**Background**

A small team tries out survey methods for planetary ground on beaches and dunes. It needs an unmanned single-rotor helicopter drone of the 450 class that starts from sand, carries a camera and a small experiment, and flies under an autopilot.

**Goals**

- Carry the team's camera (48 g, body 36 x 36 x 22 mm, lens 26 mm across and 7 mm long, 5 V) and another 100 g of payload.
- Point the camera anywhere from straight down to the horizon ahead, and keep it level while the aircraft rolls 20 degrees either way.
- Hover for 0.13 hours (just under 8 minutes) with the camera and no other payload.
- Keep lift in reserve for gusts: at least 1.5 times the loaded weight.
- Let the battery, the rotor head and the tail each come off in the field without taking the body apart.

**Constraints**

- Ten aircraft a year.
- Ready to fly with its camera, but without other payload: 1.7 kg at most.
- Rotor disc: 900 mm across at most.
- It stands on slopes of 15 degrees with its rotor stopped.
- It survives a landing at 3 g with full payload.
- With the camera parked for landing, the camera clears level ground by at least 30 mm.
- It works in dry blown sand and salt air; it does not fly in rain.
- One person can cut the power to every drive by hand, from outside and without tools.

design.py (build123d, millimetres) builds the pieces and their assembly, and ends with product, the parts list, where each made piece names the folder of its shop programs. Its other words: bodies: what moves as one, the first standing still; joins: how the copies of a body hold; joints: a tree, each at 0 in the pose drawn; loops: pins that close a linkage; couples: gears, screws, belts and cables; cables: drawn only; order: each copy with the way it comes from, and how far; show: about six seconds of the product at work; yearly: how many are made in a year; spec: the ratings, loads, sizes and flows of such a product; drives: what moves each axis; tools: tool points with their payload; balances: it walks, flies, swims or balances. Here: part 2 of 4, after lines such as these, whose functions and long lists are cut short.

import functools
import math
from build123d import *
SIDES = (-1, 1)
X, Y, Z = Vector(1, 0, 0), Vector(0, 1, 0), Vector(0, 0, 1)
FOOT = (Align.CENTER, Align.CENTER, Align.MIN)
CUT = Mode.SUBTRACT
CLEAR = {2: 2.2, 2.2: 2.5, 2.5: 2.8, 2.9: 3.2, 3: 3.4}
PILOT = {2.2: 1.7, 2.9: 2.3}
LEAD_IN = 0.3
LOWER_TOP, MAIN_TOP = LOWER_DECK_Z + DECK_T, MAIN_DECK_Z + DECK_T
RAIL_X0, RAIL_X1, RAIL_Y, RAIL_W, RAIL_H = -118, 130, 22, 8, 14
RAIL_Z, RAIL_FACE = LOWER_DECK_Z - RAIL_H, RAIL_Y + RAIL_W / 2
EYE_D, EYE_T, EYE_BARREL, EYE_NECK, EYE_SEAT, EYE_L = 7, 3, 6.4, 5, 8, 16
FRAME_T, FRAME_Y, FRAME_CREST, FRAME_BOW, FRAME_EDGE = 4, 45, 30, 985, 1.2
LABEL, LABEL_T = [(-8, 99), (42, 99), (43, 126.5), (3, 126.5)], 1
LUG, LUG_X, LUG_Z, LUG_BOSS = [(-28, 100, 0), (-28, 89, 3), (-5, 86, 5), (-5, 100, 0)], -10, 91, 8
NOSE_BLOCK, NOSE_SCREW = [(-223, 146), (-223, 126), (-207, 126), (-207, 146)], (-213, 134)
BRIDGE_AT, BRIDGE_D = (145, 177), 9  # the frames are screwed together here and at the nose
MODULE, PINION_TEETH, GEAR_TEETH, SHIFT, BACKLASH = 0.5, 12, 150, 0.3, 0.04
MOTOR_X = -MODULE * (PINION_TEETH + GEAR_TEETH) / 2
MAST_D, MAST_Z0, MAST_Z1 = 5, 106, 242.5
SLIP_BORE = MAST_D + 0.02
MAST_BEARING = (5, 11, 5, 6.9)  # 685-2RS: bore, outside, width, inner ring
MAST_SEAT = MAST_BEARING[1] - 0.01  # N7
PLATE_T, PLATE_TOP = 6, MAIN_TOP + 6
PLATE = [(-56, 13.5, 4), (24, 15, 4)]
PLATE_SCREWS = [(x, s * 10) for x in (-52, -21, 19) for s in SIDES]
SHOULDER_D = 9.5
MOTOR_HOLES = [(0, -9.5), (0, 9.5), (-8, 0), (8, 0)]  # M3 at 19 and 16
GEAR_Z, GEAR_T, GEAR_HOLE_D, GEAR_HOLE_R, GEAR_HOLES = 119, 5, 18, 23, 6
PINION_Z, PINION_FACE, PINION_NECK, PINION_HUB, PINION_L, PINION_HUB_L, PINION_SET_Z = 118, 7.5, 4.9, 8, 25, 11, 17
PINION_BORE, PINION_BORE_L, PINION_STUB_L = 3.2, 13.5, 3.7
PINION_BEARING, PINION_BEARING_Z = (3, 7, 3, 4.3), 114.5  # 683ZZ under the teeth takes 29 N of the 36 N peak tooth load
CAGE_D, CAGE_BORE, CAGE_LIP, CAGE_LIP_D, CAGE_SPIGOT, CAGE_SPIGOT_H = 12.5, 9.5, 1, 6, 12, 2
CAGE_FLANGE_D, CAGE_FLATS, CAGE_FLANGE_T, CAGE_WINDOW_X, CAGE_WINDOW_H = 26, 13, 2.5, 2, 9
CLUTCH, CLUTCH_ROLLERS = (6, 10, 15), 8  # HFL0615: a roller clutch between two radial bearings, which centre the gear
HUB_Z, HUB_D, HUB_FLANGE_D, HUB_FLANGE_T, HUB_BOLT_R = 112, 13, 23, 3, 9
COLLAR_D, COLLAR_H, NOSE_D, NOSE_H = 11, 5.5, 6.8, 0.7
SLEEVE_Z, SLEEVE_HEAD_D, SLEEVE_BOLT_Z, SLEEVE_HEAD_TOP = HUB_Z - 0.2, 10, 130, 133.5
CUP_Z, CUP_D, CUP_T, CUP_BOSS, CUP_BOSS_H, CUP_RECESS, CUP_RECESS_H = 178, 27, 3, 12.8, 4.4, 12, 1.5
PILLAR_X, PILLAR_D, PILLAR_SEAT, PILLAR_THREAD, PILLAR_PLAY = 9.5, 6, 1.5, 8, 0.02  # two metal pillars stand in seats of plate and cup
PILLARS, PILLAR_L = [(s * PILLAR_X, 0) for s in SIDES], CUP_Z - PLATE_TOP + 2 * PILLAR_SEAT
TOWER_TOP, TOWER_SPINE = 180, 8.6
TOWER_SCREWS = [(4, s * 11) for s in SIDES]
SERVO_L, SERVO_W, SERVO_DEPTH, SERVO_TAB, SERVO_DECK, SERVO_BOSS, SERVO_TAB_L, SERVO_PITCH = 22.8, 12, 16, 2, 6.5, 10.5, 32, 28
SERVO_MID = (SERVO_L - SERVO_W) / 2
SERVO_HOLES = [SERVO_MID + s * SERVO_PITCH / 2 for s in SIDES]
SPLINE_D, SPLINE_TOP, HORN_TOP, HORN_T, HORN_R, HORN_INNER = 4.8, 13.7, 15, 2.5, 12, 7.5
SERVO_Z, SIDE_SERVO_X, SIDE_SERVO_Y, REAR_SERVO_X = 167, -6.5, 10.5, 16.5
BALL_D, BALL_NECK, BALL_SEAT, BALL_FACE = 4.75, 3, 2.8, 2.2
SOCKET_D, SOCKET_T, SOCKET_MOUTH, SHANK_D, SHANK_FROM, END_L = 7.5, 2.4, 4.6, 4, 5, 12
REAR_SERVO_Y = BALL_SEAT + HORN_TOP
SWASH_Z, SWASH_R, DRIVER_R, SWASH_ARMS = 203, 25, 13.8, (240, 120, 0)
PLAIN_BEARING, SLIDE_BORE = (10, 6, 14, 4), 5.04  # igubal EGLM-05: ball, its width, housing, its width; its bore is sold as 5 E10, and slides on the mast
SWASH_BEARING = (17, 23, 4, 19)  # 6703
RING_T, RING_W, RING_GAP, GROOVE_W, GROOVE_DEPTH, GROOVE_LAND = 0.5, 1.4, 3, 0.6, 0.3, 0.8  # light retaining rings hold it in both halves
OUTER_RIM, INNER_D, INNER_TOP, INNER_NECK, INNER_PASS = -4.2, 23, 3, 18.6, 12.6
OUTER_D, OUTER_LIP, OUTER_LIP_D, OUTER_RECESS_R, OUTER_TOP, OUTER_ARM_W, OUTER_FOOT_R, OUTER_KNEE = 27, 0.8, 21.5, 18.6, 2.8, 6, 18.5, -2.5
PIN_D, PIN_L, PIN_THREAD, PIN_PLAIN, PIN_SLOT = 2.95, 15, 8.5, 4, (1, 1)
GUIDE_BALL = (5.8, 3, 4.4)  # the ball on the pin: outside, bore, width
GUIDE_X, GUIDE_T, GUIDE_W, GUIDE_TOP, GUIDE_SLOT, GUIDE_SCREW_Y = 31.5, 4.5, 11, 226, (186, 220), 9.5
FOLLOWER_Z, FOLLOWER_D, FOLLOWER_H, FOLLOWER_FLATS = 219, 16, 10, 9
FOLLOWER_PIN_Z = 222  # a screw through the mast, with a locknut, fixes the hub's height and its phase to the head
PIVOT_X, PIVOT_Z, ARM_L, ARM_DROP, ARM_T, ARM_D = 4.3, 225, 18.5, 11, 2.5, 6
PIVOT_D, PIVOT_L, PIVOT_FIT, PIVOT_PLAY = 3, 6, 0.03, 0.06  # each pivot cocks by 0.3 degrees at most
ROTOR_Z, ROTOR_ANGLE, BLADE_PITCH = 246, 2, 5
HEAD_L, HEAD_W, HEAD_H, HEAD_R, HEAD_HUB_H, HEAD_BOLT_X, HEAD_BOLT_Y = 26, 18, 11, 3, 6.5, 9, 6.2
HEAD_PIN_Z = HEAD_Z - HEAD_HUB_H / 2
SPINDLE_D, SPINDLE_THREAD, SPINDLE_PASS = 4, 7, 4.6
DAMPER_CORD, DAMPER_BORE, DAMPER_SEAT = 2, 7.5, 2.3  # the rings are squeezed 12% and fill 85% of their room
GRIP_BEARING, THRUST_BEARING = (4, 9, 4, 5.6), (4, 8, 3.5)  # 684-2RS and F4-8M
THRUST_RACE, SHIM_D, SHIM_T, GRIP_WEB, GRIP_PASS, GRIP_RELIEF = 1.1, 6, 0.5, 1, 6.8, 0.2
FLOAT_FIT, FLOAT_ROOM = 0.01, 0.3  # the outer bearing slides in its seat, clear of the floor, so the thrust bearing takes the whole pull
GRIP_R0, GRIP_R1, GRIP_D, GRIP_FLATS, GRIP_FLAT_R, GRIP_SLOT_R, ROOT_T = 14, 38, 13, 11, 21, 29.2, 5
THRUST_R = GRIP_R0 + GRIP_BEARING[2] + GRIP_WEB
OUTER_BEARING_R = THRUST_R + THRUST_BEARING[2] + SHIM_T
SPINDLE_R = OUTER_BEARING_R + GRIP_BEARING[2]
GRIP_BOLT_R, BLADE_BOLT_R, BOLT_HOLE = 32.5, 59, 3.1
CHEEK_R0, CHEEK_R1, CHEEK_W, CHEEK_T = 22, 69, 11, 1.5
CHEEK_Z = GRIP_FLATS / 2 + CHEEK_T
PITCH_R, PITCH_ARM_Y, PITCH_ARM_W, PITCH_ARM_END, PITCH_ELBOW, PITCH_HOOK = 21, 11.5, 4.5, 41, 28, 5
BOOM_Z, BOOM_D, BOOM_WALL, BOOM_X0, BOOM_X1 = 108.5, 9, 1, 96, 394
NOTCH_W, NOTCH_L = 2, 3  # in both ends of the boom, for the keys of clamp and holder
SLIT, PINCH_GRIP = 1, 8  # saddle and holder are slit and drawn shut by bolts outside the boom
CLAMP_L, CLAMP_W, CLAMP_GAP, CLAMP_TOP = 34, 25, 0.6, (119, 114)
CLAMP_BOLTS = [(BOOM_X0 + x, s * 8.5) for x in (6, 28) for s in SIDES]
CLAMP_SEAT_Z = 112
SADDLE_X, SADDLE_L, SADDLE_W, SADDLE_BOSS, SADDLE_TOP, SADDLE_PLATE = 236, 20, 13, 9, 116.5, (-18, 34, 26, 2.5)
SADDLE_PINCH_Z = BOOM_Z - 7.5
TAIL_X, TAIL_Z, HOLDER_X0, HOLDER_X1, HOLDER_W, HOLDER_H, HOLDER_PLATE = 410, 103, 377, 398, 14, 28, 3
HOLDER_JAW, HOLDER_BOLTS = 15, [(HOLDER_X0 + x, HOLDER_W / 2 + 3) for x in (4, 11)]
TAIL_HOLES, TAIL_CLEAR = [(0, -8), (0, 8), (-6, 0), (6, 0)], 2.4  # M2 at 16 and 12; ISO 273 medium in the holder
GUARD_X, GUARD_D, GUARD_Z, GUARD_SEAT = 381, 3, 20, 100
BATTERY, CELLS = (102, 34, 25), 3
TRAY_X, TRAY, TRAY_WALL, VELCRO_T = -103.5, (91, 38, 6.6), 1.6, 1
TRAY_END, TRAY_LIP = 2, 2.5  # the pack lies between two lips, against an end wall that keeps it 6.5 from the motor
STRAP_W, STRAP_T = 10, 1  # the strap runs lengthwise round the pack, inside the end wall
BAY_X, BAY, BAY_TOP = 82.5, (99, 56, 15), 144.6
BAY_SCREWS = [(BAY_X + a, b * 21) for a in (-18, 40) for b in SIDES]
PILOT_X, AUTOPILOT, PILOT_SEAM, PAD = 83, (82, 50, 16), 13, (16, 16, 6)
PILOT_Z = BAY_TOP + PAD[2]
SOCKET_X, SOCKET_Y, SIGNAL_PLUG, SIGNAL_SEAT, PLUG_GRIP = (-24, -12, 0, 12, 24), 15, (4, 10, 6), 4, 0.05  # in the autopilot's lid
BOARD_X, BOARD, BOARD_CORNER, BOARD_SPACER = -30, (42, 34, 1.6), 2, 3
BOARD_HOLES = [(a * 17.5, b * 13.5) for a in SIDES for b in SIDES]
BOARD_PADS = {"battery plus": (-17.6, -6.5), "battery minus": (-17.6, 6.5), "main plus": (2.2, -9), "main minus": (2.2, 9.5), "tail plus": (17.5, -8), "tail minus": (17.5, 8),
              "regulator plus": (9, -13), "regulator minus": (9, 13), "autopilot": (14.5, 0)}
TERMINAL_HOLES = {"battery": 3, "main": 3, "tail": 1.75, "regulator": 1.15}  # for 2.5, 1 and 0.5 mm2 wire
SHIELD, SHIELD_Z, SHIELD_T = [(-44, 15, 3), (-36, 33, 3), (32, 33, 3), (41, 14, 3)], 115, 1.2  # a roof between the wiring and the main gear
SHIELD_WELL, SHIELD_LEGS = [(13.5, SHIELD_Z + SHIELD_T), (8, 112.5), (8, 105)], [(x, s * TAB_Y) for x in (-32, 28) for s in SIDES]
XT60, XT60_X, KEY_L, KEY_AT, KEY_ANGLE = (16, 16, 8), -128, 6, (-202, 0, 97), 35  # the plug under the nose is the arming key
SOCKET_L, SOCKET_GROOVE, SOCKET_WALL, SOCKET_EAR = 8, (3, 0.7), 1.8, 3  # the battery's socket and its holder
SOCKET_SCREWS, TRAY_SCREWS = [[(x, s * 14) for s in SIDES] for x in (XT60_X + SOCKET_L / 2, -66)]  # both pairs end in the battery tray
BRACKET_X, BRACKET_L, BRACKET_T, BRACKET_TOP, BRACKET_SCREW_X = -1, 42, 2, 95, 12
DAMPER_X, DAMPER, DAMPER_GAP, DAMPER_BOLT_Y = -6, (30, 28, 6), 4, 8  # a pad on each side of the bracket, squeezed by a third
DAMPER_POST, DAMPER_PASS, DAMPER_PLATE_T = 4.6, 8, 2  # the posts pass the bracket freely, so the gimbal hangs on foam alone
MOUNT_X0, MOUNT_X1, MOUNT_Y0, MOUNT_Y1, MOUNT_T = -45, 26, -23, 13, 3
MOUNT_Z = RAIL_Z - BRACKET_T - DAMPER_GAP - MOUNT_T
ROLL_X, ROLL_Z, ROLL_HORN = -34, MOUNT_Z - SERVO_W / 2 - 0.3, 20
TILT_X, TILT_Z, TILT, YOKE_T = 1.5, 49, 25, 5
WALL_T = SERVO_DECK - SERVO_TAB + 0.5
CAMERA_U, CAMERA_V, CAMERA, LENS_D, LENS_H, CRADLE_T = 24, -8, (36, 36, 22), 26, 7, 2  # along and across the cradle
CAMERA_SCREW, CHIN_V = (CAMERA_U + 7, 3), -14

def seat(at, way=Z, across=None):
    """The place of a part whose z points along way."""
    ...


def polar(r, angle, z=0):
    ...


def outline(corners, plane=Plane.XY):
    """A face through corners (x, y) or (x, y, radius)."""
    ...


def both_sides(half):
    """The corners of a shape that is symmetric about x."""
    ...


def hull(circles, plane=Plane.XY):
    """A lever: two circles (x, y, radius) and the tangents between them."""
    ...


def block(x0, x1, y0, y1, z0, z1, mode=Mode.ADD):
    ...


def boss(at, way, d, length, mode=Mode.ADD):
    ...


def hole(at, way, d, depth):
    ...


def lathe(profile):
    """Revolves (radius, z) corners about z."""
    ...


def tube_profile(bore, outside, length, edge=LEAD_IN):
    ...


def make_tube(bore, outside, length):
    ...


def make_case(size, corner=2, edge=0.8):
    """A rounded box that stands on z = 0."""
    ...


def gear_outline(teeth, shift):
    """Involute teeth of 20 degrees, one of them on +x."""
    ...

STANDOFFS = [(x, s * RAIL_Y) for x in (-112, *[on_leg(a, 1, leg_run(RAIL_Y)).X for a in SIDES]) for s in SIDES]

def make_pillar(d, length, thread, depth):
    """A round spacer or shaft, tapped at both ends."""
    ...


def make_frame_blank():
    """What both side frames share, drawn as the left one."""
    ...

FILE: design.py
def make_right_frame():
    with BuildPart() as frame:
        add(mirror(make_frame_blank(), Plane.XZ, mode=Mode.PRIVATE))
        for x, z in (NOSE_SCREW, BRIDGE_AT):
            hole((x, 0, z), Y, CLEAR[2.2], 3)
            hole((x, 3, z), Y, 5.5, FRAME_Y)
    return frame.part


def make_label_plate():
    with BuildPart() as label:
        extrude(outline(LABEL), LABEL_T)
    return label.part


def make_battery_tray():
    """The top of its floor is z = 0."""
    length, width, height = TRAY
    end, slot = length / 2 - TRAY_END, STRAP_W / 2 + 0.5
    with BuildPart() as tray:
        with BuildSketch(Plane.XY.offset(-height)):
            RectangleRounded(length, width, 1.5)
        extrude(amount=height + VELCRO_T + BATTERY[2])
        block(-length, end, -width, width, TRAY_LIP, 2 * BATTERY[2], CUT)
        block(-length, end, TRAY_WALL - width / 2, width / 2 - TRAY_WALL, 0, TRAY_LIP, CUT)
        with BuildSketch(Plane.XY.offset(-TRAY_WALL)):
            RectangleRounded(length - 2 * TRAY_WALL, width - 2 * TRAY_WALL, 1.5)
        extrude(amount=-height, mode=CUT)
        block(-length, 0, -slot, slot, -TRAY_WALL, -TRAY_WALL - 2 * STRAP_T, CUT)  # the strap's two slots
        block(end - 2 * STRAP_T, end, -slot, slot, 0, -TRAY_WALL, CUT)
        for x, y in SOCKET_SCREWS + TRAY_SCREWS:
            block(x - TRAY_X - 3.5, x - TRAY_X + 3.5, y - 3.5, y + 3.5, 0, -height)
            hole((x - TRAY_X, y, -height), Z, PILOT[2.2], 5.3)
    return tray.part


def make_socket_holder():
    """Holds the battery's socket against the deck, whose underside is z = 0; a rib in the socket's groove takes the plug's pull."""
    _, w, h = XT60
    side, floor, ear = w / 2 + 0.1 + SOCKET_WALL, -h - SOCKET_WALL, SOCKET_SCREWS[1][1] + 3.5
    right = [(side, floor, 1.5), (side, -SOCKET_EAR, 0), (ear, -SOCKET_EAR, 1), (ear, 0, 0)]
    with BuildPart() as holder:
        extrude(outline([*right, *[(-y, z, r) for y, z, r in right[::-1]]], Plane.YZ), SOCKET_L / 2, both=True)
        block(-SOCKET_L, SOCKET_L, SOCKET_WALL - side, side - SOCKET_WALL, -h, 0, CUT)
        block(0.1 - SOCKET_GROOVE[0] / 2, SOCKET_GROOVE[0] / 2 - 0.1, -side, side, -h, SOCKET_GROOVE[1] - 0.1 - h)
        for _, y in SOCKET_SCREWS:
            hole((0, y, 0), -Z, CLEAR[2.2], SOCKET_EAR)
    return holder.part


def make_wire_shield():
    """Every lead under the main gear runs beneath it, and its well keeps them off the hub; drawn in place."""
    rim, knee, foot = SHIELD_WELL
    with BuildPart() as shield:
        extrude(outline(both_sides(SHIELD), Plane.XY.offset(SHIELD_Z)), SHIELD_T)
        lathe([(0, foot[1]), (foot[0] + SHIELD_T, foot[1]), (knee[0] + SHIELD_T, knee[1] - 0.7), (rim[0] + 0.5, SHIELD_Z), (0, SHIELD_Z)])
        revolve(outline([(0, rim[1]), rim, knee, foot, (0, foot[1])], Plane.XZ), Axis.Z, mode=CUT)
        hole((MOTOR_X, 0, SHIELD_Z), Z, CAGE_D + 1.5, SHIELD_T)
        for x, y in SHIELD_LEGS:
            boss((x, y, LOWER_TOP), Z, 5.5, SHIELD_Z - LOWER_TOP)
            hole((x, y, LOWER_TOP), Z, PILOT[2.2], 5.5)
    return shield.part


def make_avionics_tray():
    """An upturned tray over the deck's rear end; its top is z = 0."""
    length, width, height = BAY
    rise = BAY_TOP - MAIN_TOP
    with BuildPart() as tray:
        with BuildSketch():
            RectangleRounded(length, width, 2)
        extrude(amount=-height)
        chamfer(tray.edges().group_by(Axis.Z)[-1], 0.5)
        block(TRAY_WALL - length / 2, length / 2 - TRAY_WALL, TRAY_WALL - width / 2, width / 2 - TRAY_WALL, -TRAY_WALL, -height, CUT)
        block(-length / 2, 0, TRAY_WALL - width / 2, width / 2 - TRAY_WALL, -rise, -height, CUT)
        for x, y in BAY_SCREWS:
            boss((x - BAY_X, y, 0), -Z, 6, rise)
            hole((x - BAY_X, y, 0), -Z, PILOT[2.2], rise)
        for x, y in STANDOFFS[-2:]:  # for the driver
            hole((x - BAY_X, y, 0), -Z, 6.5, TRAY_WALL)
    return tray.part


def make_foam_pad():
    return make_case(PAD, 1, 0)


def make_power_board():
    with BuildPart() as board:
        with BuildSketch():
            RectangleRounded(BOARD[0], BOARD[1], BOARD_CORNER)
            with Locations(*BOARD_HOLES):
                Circle(CLEAR[2] / 2, mode=CUT)
            for name, d in TERMINAL_HOLES.items():
                with Locations(BOARD_PADS[f"{name} plus"], BOARD_PADS[f"{name} minus"]):
                    Circle(d / 2, mode=CUT)
        extrude(amount=BOARD[2])
    return board.part


# ---------------------------------------------------------------- main drive

PLATE_HOLES = [*PILLARS, *TOWER_SCREWS, *[(MOTOR_X + x, y) for x, y in MOTOR_HOLES[:2]]]


def make_drive_plate():
    """Its bores set the lower mast bearing and the pinion's cage at their centre distance, and its seats the pillars."""
    with BuildPart() as plate:
        extrude(outline(both_sides(PLATE)), PLATE_T)
        hole((0, 0, 0), Z, SHOULDER_D, PLATE_T)
        for x, d, depth in ((0, MAST_SEAT, MAST_BEARING[2]), (MOTOR_X, CAGE_SPIGOT, PLATE_T)):
            hole((x, 0, 0), Z, d, depth)
            with Locations((x, 0, 0)):
                Cone(d / 2 + LEAD_IN, d / 2, LEAD_IN, align=FOOT, mode=CUT)
        for x, y in PILLARS:
            hole((x, y, PLATE_T), -Z, PILLAR_D + PILLAR_PLAY, PILLAR_SEAT)
        with BuildSketch():
            with Locations(*PLATE_HOLES):
                Circle(CLEAR[3] / 2)
            with Locations(*PLATE_SCREWS):
                Circle(3 / 2)
        extrude(amount=PLATE_T, mode=CUT)
    return plate.part


def make_bearing_pillar():
    return make_pillar(PILLAR_D, PILLAR_L, 3, PILLAR_THREAD)


TOWER_LOW, TOWER_HIGH, TOWER_FLOOR = SERVO_Z - SERVO_MID - SERVO_L / 2 - 0.2, SERVO_Z + SERVO_W / 2 + 0.2, CUP_Z - 0.3
TOWER_REAR, GUIDE_SCREW_Z = PILLAR_X + TOWER_SPINE / 2, (TOWER_HIGH + TOWER_FLOOR) / 2


def make_servo_tower():
    """Carries the three swash servos. It slips over the pillars and stays clear of the bearing cup; drawn in place."""
    back, wide, spine = SIDE_SERVO_X + SERVO_DEPTH + 0.5, SIDE_SERVO_Y + SERVO_W / 2, TOWER_SPINE / 2
    ear, ear_end, tab = REAR_SERVO_Y + 6.5, REAR_SERVO_X + SERVO_W / 2, REAR_SERVO_Y - 5
    slab = [(SIDE_SERVO_X, -wide), (TOWER_REAR, -wide, 1), (TOWER_REAR, tab), (back, tab), (back, REAR_SERVO_Y), (ear_end, REAR_SERVO_Y), (ear_end, ear, 1),
            (back - 5, ear, 1), (back - 9, wide), (SIDE_SERVO_X, wide)]
    with BuildPart() as tower:
        for z0, z1 in ((PLATE_TOP, TOWER_LOW), (TOWER_HIGH, TOWER_TOP)):
            extrude(outline(slab, Plane.XY.offset(z0)), z1 - z0)
            block(-PILLAR_X, PILLAR_X, -spine, spine, z0, z1)
        for x, y in PILLARS:
            boss((x, y, PLATE_TOP), Z, TOWER_SPINE - 0.2, TOWER_FLOOR - PLATE_TOP)
            hole((x, y, PLATE_TOP), Z, PILLAR_D + 0.2, TOWER_TOP)
        block(back - 4.5, back, REAR_SERVO_Y, ear, TOWER_LOW, TOWER_HIGH)
        block(-CUP_D, CUP_D, -CUP_D / 2 - 0.3, CUP_D / 2 + 0.3, TOWER_FLOOR, TOWER_TOP, CUT)
        hole((0, 0, TOWER_HIGH), Z, CUP_BOSS + 0.5, TOWER_TOP)
        hole((0, 0, PLATE_TOP), Z, MAST_D + 1, TOWER_TOP)
        hole((0, 0, PLATE_TOP), Z, 8, 0.5)
        for x, y in TOWER_SCREWS:
            hole((x, y, PLATE_TOP), Z, 4, TOWER_LOW - PLATE_TOP)  # heat-set insert M3
        for s in SIDES:
            hole((TOWER_REAR, s * GUIDE_SCREW_Y, GUIDE_SCREW_Z), -X, PILOT[2.2], 5.5)
        for along in SERVO_HOLES:
            hole((REAR_SERVO_X, REAR_SERVO_Y, SERVO_Z - along), Y, PILOT[2.2], 6.5)
            for s in SIDES:
                hole((SIDE_SERVO_X, s * SIDE_SERVO_Y, SERVO_Z - along), X, PILOT[2.2], 5.5)
    return tower.part


CUP_MOUTH = CUP_T - CUP_RECESS_H
CUP_SEAT = CUP_MOUTH - MAST_BEARING[2]
CUP_OUTSIDE = [(CUP_BOSS / 2 - LEAD_IN, -CUP_BOSS_H), (CUP_BOSS / 2, LEAD_IN - CUP_BOSS_H), (CUP_BOSS / 2, 0), (CUP_D / 2, 0), (CUP_D / 2, CUP_T)]
CUP_INSIDE = [(CUP_RECESS / 2, CUP_T), (CUP_RECESS / 2, CUP_MOUTH), (MAST_SEAT / 2 + LEAD_IN, CUP_MOUTH), (MAST_SEAT / 2, CUP_MOUTH - LEAD_IN), (MAST_SEAT / 2, CUP_SEAT),
              (SHOULDER_D / 2, CUP_SEAT), (SHOULDER_D / 2, -CUP_BOSS_H)]


def make_bearing_cup():
    """The underside of its flange is z = 0."""
    with BuildPart() as cup:
        lathe(CUP_OUTSIDE + CUP_INSIDE)
        for x, y in PILLARS:
            hole((x, y, 0), Z, PILLAR_D + PILLAR_PLAY, PILLAR_SEAT)
            hole((x, y, 0), Z, CLEAR[3], CUP_T)
    return cup.part


CAGE_SEAT, CAGE_SEAT_R = PINION_BEARING_Z - MAIN_TOP, PINION_BEARING[1] / 2 - 0.005
CAGE_FOOT, CAGE_SILL = CAGE_SEAT - CAGE_LIP, CAGE_SEAT + PINION_BEARING[2]
CAGE_OUTSIDE = [(CAGE_D / 2 - LEAD_IN, CAGE_FOOT), (CAGE_D / 2, CAGE_FOOT + LEAD_IN), (CAGE_D / 2, -CAGE_FLANGE_T), (CAGE_FLANGE_D / 2, -CAGE_FLANGE_T), (CAGE_FLANGE_D / 2, 0),
                (CAGE_SPIGOT / 2 - 0.01, 0), (CAGE_SPIGOT / 2 - 0.01, CAGE_SPIGOT_H - LEAD_IN), (CAGE_SPIGOT / 2 - LEAD_IN, CAGE_SPIGOT_H)]
CAGE_INSIDE = [(CAGE_BORE / 2, CAGE_SPIGOT_H), (CAGE_BORE / 2, CAGE_SILL), (CAGE_SEAT_R + LEAD_IN, CAGE_SILL), (CAGE_SEAT_R, CAGE_SILL - LEAD_IN), (CAGE_SEAT_R, CAGE_SEAT),
               (CAGE_LIP_D / 2, CAGE_SEAT), (CAGE_LIP_D / 2, CAGE_FOOT)]


def make_pinion_cage():
    """Hangs under the drive plate, at z = 0, on the motor's two screws; the main gear reaches in through its window."""
    with BuildPart() as cage:
        lathe(CAGE_OUTSIDE + CAGE_INSIDE)
        Box(CAGE_FLATS, 2 * CAGE_FLANGE_D, -3 * CAGE_FOOT, mode=Mode.INTERSECT)
        block(CAGE_WINDOW_X, CAGE_D, -CAGE_D, CAGE_D, CAGE_SILL, CAGE_SILL + CAGE_WINDOW_H, CUT)
        for x, y in MOTOR_HOLES[:2]:
            hole((x, y, 0), -Z, CLEAR[3], CAGE_FLANGE_T)
    return cage.part


MAST_L = MAST_Z1 - MAST_Z0
MAST_HOLES, PIN_HOLE = [z - MAST_Z0 for z in (SLEEVE_BOLT_Z, FOLLOWER_PIN_Z, HEAD_PIN_Z)], 2.05


def make_mast():
    """Its holes lie across the blades, on the neutral axis of their flap moment."""
    with BuildPart() as mast:
        lathe(tube_profile(0, MAST_D, MAST_L))
        for z in MAST_HOLES:
            hole((0, -MAST_D, z), Y, PIN_HOLE, 2 * MAST_D)
    return mast.part


COLLAR_OUTSIDE = [(NOSE_D / 2, 0), (NOSE_D / 2, NOSE_H), (COLLAR_D / 2, NOSE_H), (COLLAR_D / 2, COLLAR_H - LEAD_IN), (COLLAR_D / 2 - LEAD_IN, COLLAR_H)]
COLLAR_SET_Z = (NOSE_H + COLLAR_H) / 2


def make_collar():
    """Its nose, at z = 0, bears on an inner ring."""
    with BuildPart() as collar:
        lathe([*COLLAR_OUTSIDE, (SLIP_BORE / 2, COLLAR_H), (SLIP_BORE / 2, 0)])
        hole((0, 0, COLLAR_SET_Z), X, 2.5, COLLAR_D)
    return collar.part


SLEEVE_L, SLEEVE_RACE, SLEEVE_HEAD = MAIN_TOP - SLEEVE_Z, CLUTCH[2] + 0.4, SLEEVE_HEAD_TOP - SLEEVE_Z
SLEEVE_OUTSIDE = [(CLUTCH[0] / 2 - 0.15, 0), (CLUTCH[0] / 2, 0.4), (CLUTCH[0] / 2, SLEEVE_RACE), (SLEEVE_HEAD_D / 2, SLEEVE_RACE), (SLEEVE_HEAD_D / 2, SLEEVE_HEAD),
                  (NOSE_D / 2, SLEEVE_HEAD + 1.6), (NOSE_D / 2, SLEEVE_L)]


def make_clutch_sleeve():
    with BuildPart() as sleeve:
        lathe([*SLEEVE_OUTSIDE, (SLIP_BORE / 2, SLEEVE_L), (SLIP_BORE / 2, 0)])
        hole((0, -SLEEVE_HEAD_D, SLEEVE_BOLT_Z - SLEEVE_Z), Y, PIN_HOLE, 2 * SLEEVE_HEAD_D)
    return sleeve.part


HUB_SEAT = GEAR_Z - HUB_Z
HUB_BORE = CLUTCH[1] - 0.04
HUB_OUTSIDE = [(HUB_D / 2, 0), (HUB_D / 2, HUB_SEAT - HUB_FLANGE_T), (HUB_FLANGE_D / 2, HUB_SEAT - HUB_FLANGE_T), (HUB_FLANGE_D / 2, HUB_SEAT),
               (HUB_D / 2 - 0.02, HUB_SEAT), (HUB_D / 2 - 0.02, CLUTCH[2] - LEAD_IN), (HUB_D / 2 - 0.02 - LEAD_IN, CLUTCH[2])]
HUB_INSIDE = [(HUB_BORE / 2 + LEAD_IN, CLUTCH[2]), (HUB_BORE / 2, CLUTCH[2] - LEAD_IN), (HUB_BORE / 2, 0)]
HUB_BOLTS = [tuple(polar(HUB_BOLT_R, 45 + 90 * k))[:2] for k in range(4)]


def make_gear_hub():
    with BuildPart() as hub:
        lathe(HUB_OUTSIDE + HUB_INSIDE)
        for x, y in HUB_BOLTS:
            hole((x, y, HUB_SEAT), -Z, 2, HUB_FLANGE_T)
    return hub.part


GEAR_WINDOWS = [tuple(polar(GEAR_HOLE_R, 360 * k / GEAR_HOLES))[:2] for k in range(GEAR_HOLES)]


def make_main_gear():
    with BuildPart() as gear:
        extrude(gear_outline(GEAR_TEETH, -SHIFT), GEAR_T, dir=Z)
        with BuildSketch():
            Circle(HUB_D / 2)
            with Locations(*GEAR_WINDOWS):
                Circle(GEAR_HOLE_D / 2)
            with Locations(*HUB_BOLTS):
                Circle(CLEAR[2] / 2)
        extrude(amount=GEAR_T, mode=CUT)
    return gear.part


STUB_R, PINION_DRILL = PINION_BEARING[0] / 2 - 0.005, 3
PINION_STUB = [(STUB_R - LEAD_IN, -PINION_STUB_L), (STUB_R, LEAD_IN - PINION_STUB_L), (STUB_R, 0)]
PINION_SHANK = [(PINION_NECK / 2, PINION_FACE), (PINION_NECK / 2, PINION_L - PINION_HUB_L), (PINION_HUB / 2, PINION_L - PINION_HUB_L), (PINION_HUB / 2, PINION_L)]


def make_pinion():
    """The motor's shaft holds its hub, and the cage's bearing its stub; the neck gives the hob its run-out."""
    with BuildPart() as pinion:
        extrude(gear_outline(PINION_TEETH, SHIFT), PINION_FACE, dir=Z)
        lathe([(0, -PINION_STUB_L), *PINION_STUB, (0, 0)])
        lathe([(0, PINION_FACE), *PINION_SHANK, (0, PINION_L)])
        hole((0, 0, PINION_L), -Z, PINION_BORE, PINION_BORE_L)
        hole((0, 0, PINION_L), -Z, PINION_DRILL, PINION_BORE_L + 1)
        hole((0, 0, PINION_SET_Z), X, 2.5, PINION_HUB)
    return pinion.part


# ---------------------------------------------------------------- swashplate and followers

SWASH_SEAT = OUTER_RIM - GROOVE_LAND - GROOVE_W
SWASH_FLOOR = SWASH_SEAT - SWASH_BEARING[2]
INNER_END, INNER_GROOVE, OUTER_GROOVE = SWASH_FLOOR - GROOVE_W - GROOVE_LAND, SWASH_BEARING[0] - 2 * GROOVE_DEPTH, SWASH_BEARING[1] + 2 * GROOVE_DEPTH
DRIVER_FACE, SWASH_FACE = DRIVER_R - BALL_SEAT, SWASH_R - BALL_SEAT
RACE_R, RACE_SEAT = PLAIN_BEARING[2] / 2 - 0.01, -PLAIN_BEARING[3] / 2
INNER_OUTSIDE = [(SWASH_BEARING[0] / 2 - LEAD_IN, INNER_END), (SWASH_BEARING[0] / 2 + 0.005, INNER_END + LEAD_IN), (SWASH_BEARING[0] / 2 + 0.005, SWASH_SEAT),
                 (INNER_NECK / 2, SWASH_SEAT), (INNER_NECK / 2, -INNER_TOP), (INNER_D / 2, -INNER_TOP), (INNER_D / 2, INNER_TOP - 0.5), (INNER_D / 2 - 0.5, INNER_TOP)]
INNER_INSIDE = [(RACE_R + LEAD_IN, INNER_TOP), (RACE_R, INNER_TOP - LEAD_IN), (RACE_R, RACE_SEAT), (INNER_PASS / 2, RACE_SEAT), (INNER_PASS / 2, INNER_END)]


def make_swash_inner():
    """The ring that turns with the rotor."""
    with BuildPart() as ring:
        lathe(INNER_OUTSIDE + INNER_INSIDE)
        with BuildSketch(Plane.XY.offset(SWASH_FLOOR)):  # the retaining ring's groove
            Circle(INNER_D / 2)
            Circle(INNER_GROOVE / 2, mode=CUT)
        extrude(amount=-GROOVE_W, mode=CUT)
        Box(2 * DRIVER_FACE, 2 * DRIVER_FACE, 30, mode=Mode.INTERSECT)
        for k in range(4):
            hole((0, 0, 0), polar(1, 90 * k), 2, INNER_D)
    return ring.part


OUTER_FLOOR, OUTER_BLANK_R, OUTER_SEAT_R = SWASH_FLOOR - OUTER_LIP, 22.5, SWASH_BEARING[1] / 2 - 0.005
OUTER_OUTSIDE = [(OUTER_FOOT_R, OUTER_FLOOR), (OUTER_BLANK_R, OUTER_KNEE), (OUTER_BLANK_R, OUTER_TOP)]
OUTER_INSIDE = [(OUTER_RECESS_R, OUTER_TOP), (OUTER_RECESS_R, OUTER_RIM), (OUTER_SEAT_R + LEAD_IN, OUTER_RIM), (OUTER_SEAT_R, OUTER_RIM - LEAD_IN),
                (OUTER_SEAT_R, SWASH_FLOOR), (OUTER_LIP_D / 2, SWASH_FLOOR), (OUTER_LIP_D / 2, OUTER_FLOOR)]


def swash_star():
    with BuildSketch() as star:
        Circle(OUTER_D / 2)
        with PolarLocations(SWASH_FACE / 2, len(SWASH_ARMS)):
            Rectangle(SWASH_FACE, OUTER_ARM_W)
        fillet([v for v in star.vertices() if Vector(v).length < OUTER_D / 2 + 0.1], 4)
    return star.sketch


def make_swash_outer():
    """The ring that the three servos push."""
    with BuildPart() as ring:
        lathe(OUTER_OUTSIDE + OUTER_INSIDE)
        extrude(swash_star(), 15, both=True, mode=Mode.INTERSECT)
        hole((0, 0, SWASH_SEAT), Z, OUTER_GROOVE, GROOVE_W)
        for angle in SWASH_ARMS:
            hole((0, 0, 0), polar(1, angle), 2, SWASH_R)
    return ring.part


PIN_OUTSIDE = [(0.75, -PIN_THREAD), (1, 0.25 - PIN_THREAD), (1, 0), (PIN_D / 2, 0), (PIN_D / 2, PIN_L - LEAD_IN), (PIN_D / 2 - LEAD_IN, PIN_L)]


def make_guide_pin():
    """Holds the rear link ball, and runs in the guide's slot."""
    with BuildPart() as pin:
        lathe([(0, -PIN_THREAD), *PIN_OUTSIDE, (0, PIN_L)])
        block(-PIN_SLOT[0] / 2, PIN_SLOT[0] / 2, -PIN_D, PIN_D, PIN_L - PIN_SLOT[1], PIN_L, CUT)
    return pin.part


GUIDE_FOOT_X, GUIDE_BALL_AT = TOWER_REAR, Vector(GUIDE_X + GUIDE_T / 2, 0, SWASH_Z)


def make_swash_guide():
    """Drawn in place."""
    half, back, shelf = GUIDE_W / 2, GUIDE_X + GUIDE_T, TOWER_TOP + 3
    with BuildPart() as guide:
        extrude(outline([(-half - 1, TOWER_TOP), (half + 1, TOWER_TOP), (half - 0.5, GUIDE_TOP, 3), (0.5 - half, GUIDE_TOP, 3)], Plane.YZ.offset(GUIDE_X)), GUIDE_T)
        block(GUIDE_FOOT_X, back + 2.5, -half - 1, half + 4.5, TOWER_TOP - 0.5, shelf)
        block(GUIDE_FOOT_X, GUIDE_FOOT_X + 2, -GUIDE_SCREW_Y - 3, GUIDE_SCREW_Y + 3, TOWER_HIGH + 0.1, TOWER_TOP - 0.2)
        extrude(outline([(GUIDE_FOOT_X + 2, TOWER_HIGH + 0.1), (GUIDE_FOOT_X + 7, TOWER_TOP - 0.5), (GUIDE_FOOT_X + 2, TOWER_TOP - 0.5)], Plane.XZ), half + 1, both=True)
        block(SWASH_R - 3.5, GUIDE_X, -GUIDE_W, 4, TOWER_TOP - 1, shelf, CUT)  # the rear link goes in from the left
        extrude(outline([(CUP_D / 2 + 3, shelf), (back + 2.5, shelf), (back + 2.5, shelf + 4), (CUP_D / 2 + 8, shelf + 4)], Plane.XZ.offset(-4.5)), half, dir=Y)  # rib on the neck
        extrude(outline([(back, shelf), (back + 2.5, shelf), (back + 2.5, shelf + 4), (back, GUIDE_SLOT[1] - 5)], Plane.XZ), half, both=True)  # ribs behind the prongs
        with BuildSketch(Plane.YZ.offset(GUIDE_X)):
            with Locations((0, sum(GUIDE_SLOT) / 2)):
                SlotCenterToCenter(GUIDE_SLOT[1] - GUIDE_SLOT[0], 4.4, rotation=90)
        extrude(amount=2 * GUIDE_T, mode=CUT)
        hole((GUIDE_BALL_AT.X, 0, GUIDE_SLOT[1]), -Z, GUIDE_BALL[0] + 0.3, GUIDE_TOP)  # the ball's track
        for s in SIDES:
            hole((GUIDE_FOOT_X, s * GUIDE_SCREW_Y, GUIDE_SCREW_Z), X, CLEAR[2.2], 2)
    return guide.part


FOLLOWER_DOME = 3.2
FOLLOWER_OUTSIDE = [(FOLLOWER_D / 2 - 0.5, 0), (FOLLOWER_D / 2, 0.5), (FOLLOWER_D / 2, FOLLOWER_H, FOLLOWER_DOME)]


def make_follower_hub():
    with BuildPart() as hub:
        lathe([*FOLLOWER_OUTSIDE, (SLIP_BORE / 2, FOLLOWER_H), (SLIP_BORE / 2, 0)])
        Box(2 * FOLLOWER_D, FOLLOWER_FLATS, 3 * FOLLOWER_H, mode=Mode.INTERSECT)
        hole((0, -FOLLOWER_FLATS / 2, FOLLOWER_PIN_Z - FOLLOWER_Z), Y, PIN_HOLE, FOLLOWER_FLATS)
        for s in SIDES:
            hole((s * PIVOT_X, -FOLLOWER_D, PIVOT_Z - FOLLOWER_Z), Y, 2, 2 * FOLLOWER_D)
    return hub.part


ARM_HUB_D, ARM_BOSS_D, ARM_BOSS_H = 5, 4.4, (FOLLOWER_FLATS + PIVOT_L) / 2
ARM_SHAPE = [(0, 0, ARM_D / 2), (ARM_L, 0, ARM_D / 2 - 0.5)]


def make_follower_arm():
    with BuildPart() as arm:
        extrude(hull(ARM_SHAPE), ARM_T)
        boss((ARM_L, 0, ARM_T), Z, ARM_BOSS_D, ARM_BOSS_H - ARM_T)
        boss((0, 0, ARM_T), Z, ARM_HUB_D, PIVOT_L - ARM_T)
        hole((0, 0, 0), Z, PIVOT_D, PIVOT_L)
        hole((ARM_L, 0, 0), Z, 2, ARM_BOSS_H)
    return arm.part


BUSH_D, BUSH_L = PIVOT_D - PIVOT_FIT, PIVOT_L + PIVOT_PLAY

def make_pivot_bush():
    return make_tube(PIN_HOLE, BUSH_D, BUSH_L)


ARM_WAY = Vector(math.cos(math.radians(ARM_DROP)), 0, -math.sin(math.radians(ARM_DROP)))
ARM_PIVOT, DRIVER_BALL = Vector(-PIVOT_X, 0, PIVOT_Z), Vector(DRIVER_R, 0, SWASH_Z)
ARM_TIP = ARM_PIVOT + ARM_WAY * ARM_L
FOLLOWER_LINK_L = (ARM_TIP - DRIVER_BALL).length


EYE_DROP = FOLLOWER_LINK_L - END_L
FOLLOWER_EYE = [(0, 0, ARM_D / 2 + 0.3), (EYE_DROP, 0, SHANK_D / 2 + 0.3)]


def follower_eye_outline():
    with BuildSketch() as eye:
        add(hull(FOLLOWER_EYE))
        split(bisect_by=Plane.YZ.offset(EYE_DROP), keep=Keep.BOTTOM)
    return eye.sketch


def make_follower_eye():
    """The top of a follower link: it pivots about z, and its stud leaves along +x."""
    with BuildPart() as link:
        extrude(follower_eye_outline(), PIVOT_L)
        hole((0, 0, 0), Z, PIVOT_D, PIVOT_L)
        hole((0, 0, PIVOT_L / 2), X, 2, EYE_DROP)
    return link.part


# ---------------------------------------------------------------- rotor head

HEAD_BOLTS = [(a * HEAD_BOLT_X, b * HEAD_BOLT_Y) for a in SIDES for b in SIDES]


def head_outline():
    return outline(both_sides([(-HEAD_L / 2, HEAD_W / 2, HEAD_R), (HEAD_L / 2, HEAD_W / 2, HEAD_R)]))


def make_head_hub():
    with BuildPart() as hub:
        extrude(head_outline(), HEAD_HUB_H)
        hole((0, 0, 0), Z, SLIP_BORE, HEAD_HUB_H)
        hole((0, -HEAD_W / 2, HEAD_HUB_H / 2), Y, PIN_HOLE, HEAD_W)
        for x, y in HEAD_BOLTS:
            hole((x, y, 0), Z, CLEAR[2], HEAD_HUB_H)
    return hub.part


def make_head_block():
    """The spindle floats in its two dampers; the mast's end is its pilot."""
    with BuildPart() as head:
        extrude(head_outline(), HEAD_H)
        hole((-HEAD_L / 2, 0, HEAD_H / 2), X, SPINDLE_PASS, HEAD_L)
        for s in SIDES:
            hole((s * HEAD_L / 2, 0, HEAD_H / 2), X * -s, DAMPER_BORE, DAMPER_SEAT)
            with Locations(seat((s * HEAD_L / 2, 0, HEAD_H / 2), X * -s)):
                Cone(DAMPER_BORE / 2 + LEAD_IN, DAMPER_BORE / 2, LEAD_IN, align=FOOT, mode=CUT)
        hole((0, 0, 0), Z, SLIP_BORE, HEAD_H)
        for x, y in HEAD_BOLTS:
            hole((x, y, 0), Z, CLEAR[2], HEAD_H)
    return head.part


def make_spindle():
    return make_pillar(SPINDLE_D, 2 * SPINDLE_R, 2.5, SPINDLE_THREAD)


SPACER_R0, SPACER_BORE = HEAD_L / 2 - 0.2, SPINDLE_D + 0.05
SPACER_L = GRIP_R0 - SPACER_R0
SPACER_OUTSIDE = [(DAMPER_BORE / 2 - 0.2, 0), (DAMPER_BORE / 2 - 0.2, 0.7), (GRIP_BEARING[3] / 2, 0.7), (GRIP_BEARING[3] / 2, SPACER_L)]


def make_damper_spacer():
    with BuildPart() as spacer:
        lathe([*SPACER_OUTSIDE, (SPACER_BORE / 2, SPACER_L), (SPACER_BORE / 2, 0)])
    return spacer.part


def make_thrust_shim():
    """Leads the blade's pull from the thrust bearing into the outer bearing's inner ring."""
    return make_tube(SPINDLE_D + 0.2, SHIM_D, SHIM_T)


GRIP_BORE_R, THRUST_BORE_R = GRIP_BEARING[1] / 2 - 0.005, (THRUST_BEARING[1] + GRIP_RELIEF) / 2
GRIP_MOUTH_R = (GRIP_BEARING[1] + GRIP_RELIEF) / 2  # the outer bearing slides down to its seat
FLOAT_BORE_R, FLOAT_FLOOR = (GRIP_BEARING[1] + FLOAT_FIT) / 2, OUTER_BEARING_R - FLOAT_ROOM
GRIP_OUTSIDE = [(GRIP_D / 2 - 0.8, GRIP_R0), (GRIP_D / 2, GRIP_R0 + 2), (GRIP_D / 2, GRIP_R1)]
GRIP_OUTER_BORE = [(GRIP_MOUTH_R, GRIP_R1), (GRIP_MOUTH_R, SPINDLE_R + LEAD_IN), (FLOAT_BORE_R, SPINDLE_R), (FLOAT_BORE_R, FLOAT_FLOOR),
                   (THRUST_BORE_R, FLOAT_FLOOR), (THRUST_BORE_R, THRUST_R), (GRIP_PASS / 2, THRUST_R)]
GRIP_INNER_BORE = [(GRIP_PASS / 2, GRIP_R0 + GRIP_BEARING[2]), (GRIP_BORE_R, GRIP_R0 + GRIP_BEARING[2]), (GRIP_BORE_R, GRIP_R0 + LEAD_IN), (GRIP_BORE_R + LEAD_IN, GRIP_R0)]


def make_grip():
    """z runs out from the mast, x toward the leading edge, y up."""
    with BuildPart() as grip:
        lathe(GRIP_OUTSIDE + GRIP_OUTER_BORE + GRIP_INNER_BORE)
        for s in SIDES:
            block(-GRIP_D, GRIP_D, s * GRIP_FLATS / 2, s * GRIP_D, GRIP_FLAT_R, GRIP_R1, CUT)
        block(-GRIP_D, GRIP_D, -ROOT_T / 2, ROOT_T / 2, GRIP_SLOT_R, GRIP_R1, CUT)
        hole((0, -GRIP_D, GRIP_BOLT_R), Y, BOLT_HOLE, 2 * GRIP_D)
    return grip.part


CHEEK = [(CHEEK_R0, CHEEK_W / 2 - 1.5, 2), (GRIP_R1, CHEEK_W / 2, 0), (CHEEK_R1, CHEEK_W / 2, 3)]
CHEEK_STEP, CHEEK_H = GRIP_R1 + 0.1, CHEEK_Z - ROOT_T / 2


def make_grip_plate():
    """Lengthens the grip; z = 0 is its outer face, and its step butts on the grip's end."""
    with BuildPart() as plate:
        extrude(outline(both_sides(CHEEK)), CHEEK_H)
        block(0, CHEEK_STEP, -CHEEK_W, CHEEK_W, CHEEK_T, CHEEK_H, CUT)
        for x in (GRIP_BOLT_R, BLADE_BOLT_R):
            hole((x, 0, 0), Z, BOLT_HOLE, CHEEK_H)
    return plate.part


def pitch_arm_outline():
    y0, y1, heel = PITCH_ARM_Y, PITCH_ARM_Y + PITCH_ARM_W, GRIP_SLOT_R + 0.05
    hook0, hook1 = -BALL_SEAT, -BALL_SEAT - PITCH_HOOK
    return outline([(heel, -GRIP_D / 2, 0.5), (PITCH_ARM_END, -GRIP_D / 2, 3), (PITCH_ARM_END, 7, 5), (PITCH_ELBOW, y1, 10), (hook0, y1, 2), (hook0, PITCH_R + 3.5, 1),
                    (hook1, PITCH_R + 3.5, 1), (hook1, y0, 4), (heel - 5, y0, 4), (heel, GRIP_D / 2 + 1, 2)])


def make_pitch_arm():
    """Sits in the grip's fork with its heel on the fork's floor."""
    with BuildPart() as arm:
        extrude(pitch_arm_outline(), ROOT_T)
        hole((GRIP_BOLT_R, 0, 0), Z, BOLT_HOLE, ROOT_T)
        hole((-BALL_SEAT, PITCH_R, ROOT_T / 2), -X, 2, PITCH_HOOK)
    return arm.part


# ---------------------------------------------------------------- tail

def boom_key(x, way):
    """The rib in the notch of a boom's end, which lies at x; way leads into the boom."""
    block(x, x + way * (NOTCH_L - NOTCH_W / 2), 0.05 - NOTCH_W / 2, NOTCH_W / 2 - 0.05, BOOM_Z - BOOM_D / 2 - 0.5, BOOM_Z - BOOM_D / 2 + BOOM_WALL - 0.2)


def make_clamp_base():
    """Drawn in place, as are the cap, the saddle and the holder."""
    with BuildPart() as base:
        block(BOOM_X0, BOOM_X0 + CLAMP_L, -CLAMP_W / 2, CLAMP_W / 2, LOWER_TOP, BOOM_Z - CLAMP_GAP / 2)
        fillet(base.edges().filter_by(Axis.Z), 2)
        hole((BOOM_X0, 0, BOOM_Z), X, BOOM_D, CLAMP_L)
        boom_key(BOOM_X0, 1)
        for x, y in CLAMP_BOLTS:
            hole((x, y, LOWER_TOP), Z, CLEAR[3], BOOM_Z)
    return base.part


def make_clamp_cap():
    x1, z0 = BOOM_X0 + CLAMP_L, BOOM_Z + CLAMP_GAP / 2
    with BuildPart() as cap:
        extrude(outline([(BOOM_X0, z0), (x1, z0), (x1, CLAMP_TOP[1] + 0.5), (BOOM_X0 + 6, CLAMP_TOP[0]), (BOOM_X0, CLAMP_TOP[0])], Plane.XZ), CLAMP_W / 2, both=True)
        fillet(cap.edges().filter_by(Axis.Z), 2)
        hole((BOOM_X0, 0, BOOM_Z), X, BOOM_D, CLAMP_L)
        for x, y in CLAMP_BOLTS:
            hole((x, y, z0), Z, CLEAR[3], 20)
            hole((x, y, CLAMP_SEAT_Z), Z, 6, 20)
    return cap.part


BOOM_L = BOOM_X1 - BOOM_X0


def make_boom():
    """Nothing enters its bore but the tail motor's wires."""
    with BuildPart() as boom:
        add(make_tube(BOOM_D - 2 * BOOM_WALL, BOOM_D, BOOM_L))
        with BuildSketch(Plane.YZ):
            with Locations((0, 0), (0, BOOM_L)):
                SlotOverall(2 * NOTCH_L, NOTCH_W, rotation=90)
        extrude(amount=BOOM_D, mode=CUT)
    return boom.part


def make_saddle():
    x0, x1, width, thick = SADDLE_PLATE
    with BuildPart() as saddle:
        extrude(outline(both_sides([(SADDLE_X + x0, width / 2, 5), (SADDLE_X + x1, width / 2 - 5, 5)]), Plane.XY.offset(SADDLE_TOP)), -thick)
        boss((SADDLE_X - SADDLE_L / 2, 0, BOOM_Z), X, SADDLE_W, SADDLE_L)
        block(SADDLE_X - SADDLE_L / 2, SADDLE_X + SADDLE_L / 2, 0.5 - SADDLE_W / 2, SADDLE_W / 2 - 0.5, BOOM_Z, SADDLE_TOP)
        boss((SADDLE_X, -SADDLE_BOSS, BOOM_Z), Y, EYE_D, 2 * SADDLE_BOSS)
        extrude(outline([(SADDLE_X - 7, BOOM_Z), (SADDLE_X - 4, SADDLE_PINCH_Z - 2.6, 2), (SADDLE_X + 4, SADDLE_PINCH_Z - 2.6, 2), (SADDLE_X + 7, BOOM_Z)], Plane.XZ),
                PINCH_GRIP / 2, both=True)
        hole((SADDLE_X - SADDLE_L, 0, BOOM_Z), X, BOOM_D, 2 * SADDLE_L)
        block(SADDLE_X - SADDLE_L, SADDLE_X + SADDLE_L, -SLIT / 2, SLIT / 2, BOOM_Z - 2 * BOOM_D, BOOM_Z, CUT)
        hole((SADDLE_X, -PINCH_GRIP / 2, SADDLE_PINCH_Z), Y, CLEAR[2], PINCH_GRIP)
        for s in SIDES:
            hole((SADDLE_X, s * SADDLE_BOSS, BOOM_Z), Y * -s, 3, 3.5)  # heat-set insert M2
    return saddle.part


def make_tail_holder():
    half, low, high, jaw = HOLDER_W / 2, TAIL_Z - HOLDER_H / 2, TAIL_Z + HOLDER_H / 2, HOLDER_X0 + HOLDER_JAW
    lug = [(HOLDER_X0 + 1, half), (jaw - 1, half), (jaw - 1, half + 6, 2.5), (HOLDER_X0 + 1, half + 6, 2.5)]
    with BuildPart() as holder:
        extrude(outline([(-half, low, 2), (half, low), (half, high), (-half, high, 5)], Plane.YZ.offset(HOLDER_X0)), HOLDER_X1 - HOLDER_X0)
        block(HOLDER_X1, TAIL_X, half - HOLDER_PLATE, half, low, high)
        boss((TAIL_X, half, TAIL_Z), -Y, HOLDER_H, HOLDER_PLATE)
        extrude(outline(lug, Plane.XY.offset(BOOM_Z)), PINCH_GRIP / 2, both=True)
        hole((HOLDER_X0, 0, BOOM_Z), X, BOOM_D, BOOM_X1 - HOLDER_X0)
        with Locations(seat((HOLDER_X0, 0, BOOM_Z), X)):
            Cone(BOOM_D / 2 + 0.5, BOOM_D / 2, 0.5, align=FOOT, mode=CUT)
        boom_key(BOOM_X1, -1)
        block(HOLDER_X0, jaw, 0, HOLDER_W, BOOM_Z - SLIT / 2, BOOM_Z + SLIT / 2, CUT)
        block(jaw, jaw + SLIT, -2, HOLDER_W, BOOM_Z - SLIT / 2, high, CUT)  # frees the upper jaw
        hole((HOLDER_X0, 0, BOOM_Z), X, BOOM_D - 2 * BOOM_WALL, HOLDER_X1 - HOLDER_X0)  # the motor's wires
        hole((GUARD_X, 0, low), Z, GUARD_D + 0.2, GUARD_SEAT - low)
        for x, y in HOLDER_BOLTS:
            hole((x, y, BOOM_Z - PINCH_GRIP / 2), Z, CLEAR[2], PINCH_GRIP)
        hole((TAIL_X, half, TAIL_Z), -Y, 6, HOLDER_PLATE)
        for x, z in TAIL_HOLES:
            hole((TAIL_X + x, half, TAIL_Z + z), -Y, TAIL_CLEAR, HOLDER_PLATE)
    return holder.part


def make_tail_guard():
    return make_tube(0, GUARD_D, GUARD_SEAT - GUARD_Z)


# ---------------------------------------------------------------- camera gimbal

DAMPER_BOLTS, DAMPER_PLATE_Z = [(DAMPER_X, s * DAMPER_BOLT_Y) for s in SIDES], RAIL_Z + DAMPER_GAP


def make_belly_bracket():
    """Drawn in place, as are the mount and the yoke."""
    inner, floor = RAIL_FACE + 0.1, RAIL_Z - BRACKET_T
    outer = inner + BRACKET_T
    section = [(-outer, floor, 1), (outer, floor, 1), (outer, BRACKET_TOP), (inner, BRACKET_TOP), (inner, RAIL_Z), (-inner, RAIL_Z), (-inner, BRACKET_TOP),
               (-outer, BRACKET_TOP)]
    with BuildPart() as bracket:
        extrude(outline(section, Plane.YZ.offset(BRACKET_X)), BRACKET_L / 2, both=True)
        hole((LUG_X, -outer, LUG_Z), Y, CLEAR[3], 2 * outer)
        for s in SIDES:
            hole((BRACKET_SCREW_X, s * RAIL_Y, floor), Z, CLEAR[2.9], BRACKET_T)
        for x, y in DAMPER_BOLTS:
            hole((x, y, floor), Z, DAMPER_PASS, BRACKET_T)
    return bracket.part


def make_gimbal_damper():
    with BuildPart() as pad:
        add(make_case(DAMPER, 1, 0))
        for s in SIDES:
            hole((0, s * DAMPER_BOLT_Y, 0), Z, DAMPER_PASS, DAMPER[2])
    return pad.part


def make_damper_plate():
    """Lies on the upper pad, at z = 0; the mount is bolted to its posts."""
    drop = 2 * DAMPER_GAP + BRACKET_T
    with BuildPart() as plate:
        add(make_case((*DAMPER[:2], DAMPER_PLATE_T), 1, 0))
        for s in SIDES:
            boss((0, s * DAMPER_BOLT_Y, 0), -Z, DAMPER_POST, drop)
            hole((0, s * DAMPER_BOLT_Y, -drop), Z, CLEAR[2], drop + DAMPER_PLATE_T)
    return plate.part


def make_gimbal_mount():
    x0, low = ROLL_X + SERVO_TAB, ROLL_Z - SERVO_W / 2 - 2.2
    with BuildPart() as mount:
        extrude(outline([(MOUNT_X0, MOUNT_Y0, 3), (-20, MOUNT_Y0, 5), (-10, -MOUNT_Y1, 5), (MOUNT_X1, -MOUNT_Y1, 3), (MOUNT_X1, MOUNT_Y1, 3),
                         (MOUNT_X0, MOUNT_Y1, 3)], Plane.XY.offset(MOUNT_Z)), MOUNT_T)
        extrude(outline([(MOUNT_Y0, low, 2), (MOUNT_Y1, low, 2), (MOUNT_Y1, MOUNT_Z), (MOUNT_Y0, MOUNT_Z)], Plane.YZ.offset(x0)), WALL_T)
        block(x0, x0 + WALL_T, -SERVO_MID - SERVO_L / 2 - 0.3, SERVO_W / 2 + 0.3, ROLL_Z - SERVO_W / 2 - 0.3, MOUNT_Z, CUT)
        for along in SERVO_HOLES:
            hole((x0, -along, ROLL_Z), X, PILOT[2.2], WALL_T)
        for x, y in DAMPER_BOLTS:
            hole((x, y, MOUNT_Z), Z, CLEAR[2], MOUNT_T)
    return mount.part


YOKE_X = ROLL_X + HORN_TOP
ROLL_HORN_WAY = Vector(0, math.cos(math.radians(ROLL_HORN)), -math.sin(math.radians(ROLL_HORN)))
TILT_HORN_WAY = Vector(-math.sin(math.radians(ROLL_HORN)), 0, math.cos(math.radians(ROLL_HORN)))
ROLL_HORN_SCREWS = [Vector(YOKE_X, 0, ROLL_Z) + ROLL_HORN_WAY * r for r in (HORN_INNER, HORN_R)]
TILT_HORN_SCREWS = [Vector(TILT_X, HORN_TOP, TILT_Z) + TILT_HORN_WAY * r for r in (HORN_INNER, HORN_R)]


def make_gimbal_yoke():
    side, top = HORN_TOP + YOKE_T, ROLL_Z - 3
    with BuildPart() as yoke:
        extrude(outline([(-5, ROLL_Z + 4.5, 3.5), (-5, ROLL_Z - 5, 3.5), (8, ROLL_Z - 8), (side, ROLL_Z - 11), (side, top), (4, ROLL_Z + 4.5, 5)],
                        Plane.YZ.offset(YOKE_X)), YOKE_T)
        extrude(outline([(YOKE_X, top), (YOKE_X, ROLL_Z - 11), (TILT_X - 8, ROLL_Z - 11, 3), (TILT_X - 8, TILT_Z - 6, 5), (TILT_X + 9, TILT_Z - 6, 6),
                         (TILT_X + 9, top, 4)], Plane.XZ.offset(-side)), YOKE_T, dir=-Y)
        hole((YOKE_X, 0, ROLL_Z), X, 4.6, YOKE_T)
        hole((TILT_X, HORN_TOP, TILT_Z), Y, 4.6, YOKE_T)
        for at in ROLL_HORN_SCREWS:
            hole(at, X, CLEAR[2], YOKE_T)
        for at in TILT_HORN_SCREWS:
            hole(at, Y, CLEAR[2], YOKE_T)
    return yoke.part


def make_camera_cradle():
    """The tilt axis is y; the camera lies along +x, and the servo rises from it by TILT."""
    _, width, height = CAMERA
    half, roof, front = width / 2 + 0.1, CAMERA_V + height + 0.2, CAMERA_U - 0.3
    servo = Plane((0, SERVO_TAB, 0), x_dir=(math.cos(math.radians(TILT)), 0, math.sin(math.radians(TILT))), z_dir=Y)
    wall = [(-11.6, 5, 3), (-11.6, -5, 3), (-5, -8.6, 3), (22.5, -8.6), (22.5, 15), (6, 8.6), (-5, 8.6, 3)]
    cheek = [(front - 1, roof + CRADLE_T), (front - 1, CHIN_V), (front + 14, CAMERA_V, 2), (front + 18, roof + CRADLE_T)]
    chin = [(-4, -9.5, 1), (1, CHIN_V, 3), (front, CHIN_V), (front, 2), (front - 1.5, 2), (front - 6, 0.5)]
    with BuildPart() as cradle:
        extrude(outline(wall, servo), WALL_T, dir=Y)
        block(front, 60, -half, half, -30, 30, CUT)
        block(front - 1, front + 18, -half - CRADLE_T, half + CRADLE_T, roof, roof + CRADLE_T)
        block(front - 1.5, front, SERVO_TAB, half, CHIN_V, roof)
        extrude(outline(chin, Plane.XZ.offset(half + CRADLE_T)), half + CRADLE_T + SERVO_TAB + WALL_T, dir=Y)
        with BuildSketch(Plane.XZ.offset(half)):
            add(outline([(3, -8.5), (4, CHIN_V + 1.6), (front - 1.6, CHIN_V + 1.6), (front - 1.6, -1)]))
        extrude(amount=half + SERVO_TAB + WALL_T, dir=Y, mode=CUT)
        for s in SIDES:
            extrude(outline(cheek, Plane.XZ.offset(-s * half)), CRADLE_T, dir=Y * s)
        with Locations(servo):
            with Locations((SERVO_MID, 0)):
                Box(SERVO_L + 0.6, SERVO_W + 0.6, WALL_T, align=FOOT, mode=CUT)
        for along in SERVO_HOLES:
            hole(servo.from_local_coords((along, 0)), Y, PILOT[2.2], WALL_T)
        hole((CAMERA_SCREW[0], -width, CAMERA_SCREW[1]), Y, CLEAR[2], 2 * width)
    return cradle.part


# ---------------------------------------------------------------- places

ROTOR = Rot(0, 0, ROTOR_ANGLE)
HALVES = [ROTOR * Rot(0, 0, turn) for turn in (180, 0)]  # the front blade's side of the rotor, and the rear one's
SPANS = [half * Pos(0, 0, ROTOR_Z) * Rot(BLADE_PITCH, 0, 0) for half in HALVES]
MOTOR = Pos(MOTOR_X, 0, PLATE_TOP) * Rot(0, 0, 180 + 180 / PINION_TEETH)
TAIL = seat((TAIL_X, HOLDER_W / 2, TAIL_Z), Y, X)
CRADLE = Pos(TILT_X, 0, TILT_Z) * Rot(0, TILT, 0)
KEY = Pos(KEY_AT) * Rot(0, 90 - KEY_ANGLE, 0) * Rot(90, 0, 0) * Pos(-XT60[0] / 2, 0, -XT60[2] / 2)


def point(place, at=(0, 0, 0)):
    return (place * Pos(Vector(at))).position


def way(place, along):
    return point(place, along) - point(place)


def out(span, r):
    """A turned part on the feathering axis, r from the mast."""
    return span * seat((r, 0, 0), X, Y)


# Servos: left, right and rear swash, camera roll, camera tilt
SERVO_SEATS = [*[((SIDE_SERVO_X, s * SIDE_SERVO_Y, SERVO_Z), -X, -Z, Y * s) for s in SIDES], ((REAR_SERVO_X, REAR_SERVO_Y, SERVO_Z), -Y, -Z, X),
               ((ROLL_X, 0, ROLL_Z), X, -Y, ROLL_HORN_WAY), ((TILT_X, 0, TILT_Z), Y, X, TILT_HORN_WAY)]
SERVOS = [seat(at, shaft, case) for at, shaft, case, _ in SERVO_SEATS]
HORNS = [seat(at, shaft, arm) for at, shaft, _, arm in SERVO_SEATS]

# Link balls, in pairs: three servo links, two pitch links; then the followers' two.
# The side servos' balls sit on their horns' inner faces, so that all three links stand within 6 degrees of upright.
HORN_BALLS = [*[horn * seat((HORN_R, 0, HORN_TOP - HORN_T - BALL_SEAT), -Z) for horn in HORNS[:2]], HORNS[2] * Pos(HORN_R, 0, HORN_TOP + BALL_SEAT)]
BALLS = [*[place for ball, angle in zip(HORN_BALLS, SWASH_ARMS) for place in (ball, seat(polar(SWASH_R, angle, SWASH_Z), polar(1, angle)))],
         *[place for half, span in zip(HALVES, SPANS) for place in (span * seat((0, PITCH_R, 0), X), half * seat((0, DRIVER_R, SWASH_Z), Y))],
         *[half * seat(DRIVER_BALL, X) for half in HALVES]]
PIN_BALL, ARM_BALLS = 5, (6, 8)  # held by the guide pin, and by longer screws in the pitch arms
PLAIN_BALLS = [k for k in range(len(BALLS)) if k not in (PIN_BALL, *ARM_BALLS)]
KNEES = [half * seat(ARM_TIP, ARM_TIP - DRIVER_BALL, Y.cross(ARM_TIP - DRIVER_BALL)) for half in HALVES]

# Plugs in the autopilot's lid: satellite receiver, power board, telemetry radio, compass; then those on its servo rail
SIGNAL_PLUGS = [Pos(PILOT_X + SOCKET_X[k], s * SOCKET_Y, PILOT_Z + AUTOPILOT[2] - SIGNAL_SEAT) for k, s in ((1, -1), (1, 1), (2, 1), (3, 1))]
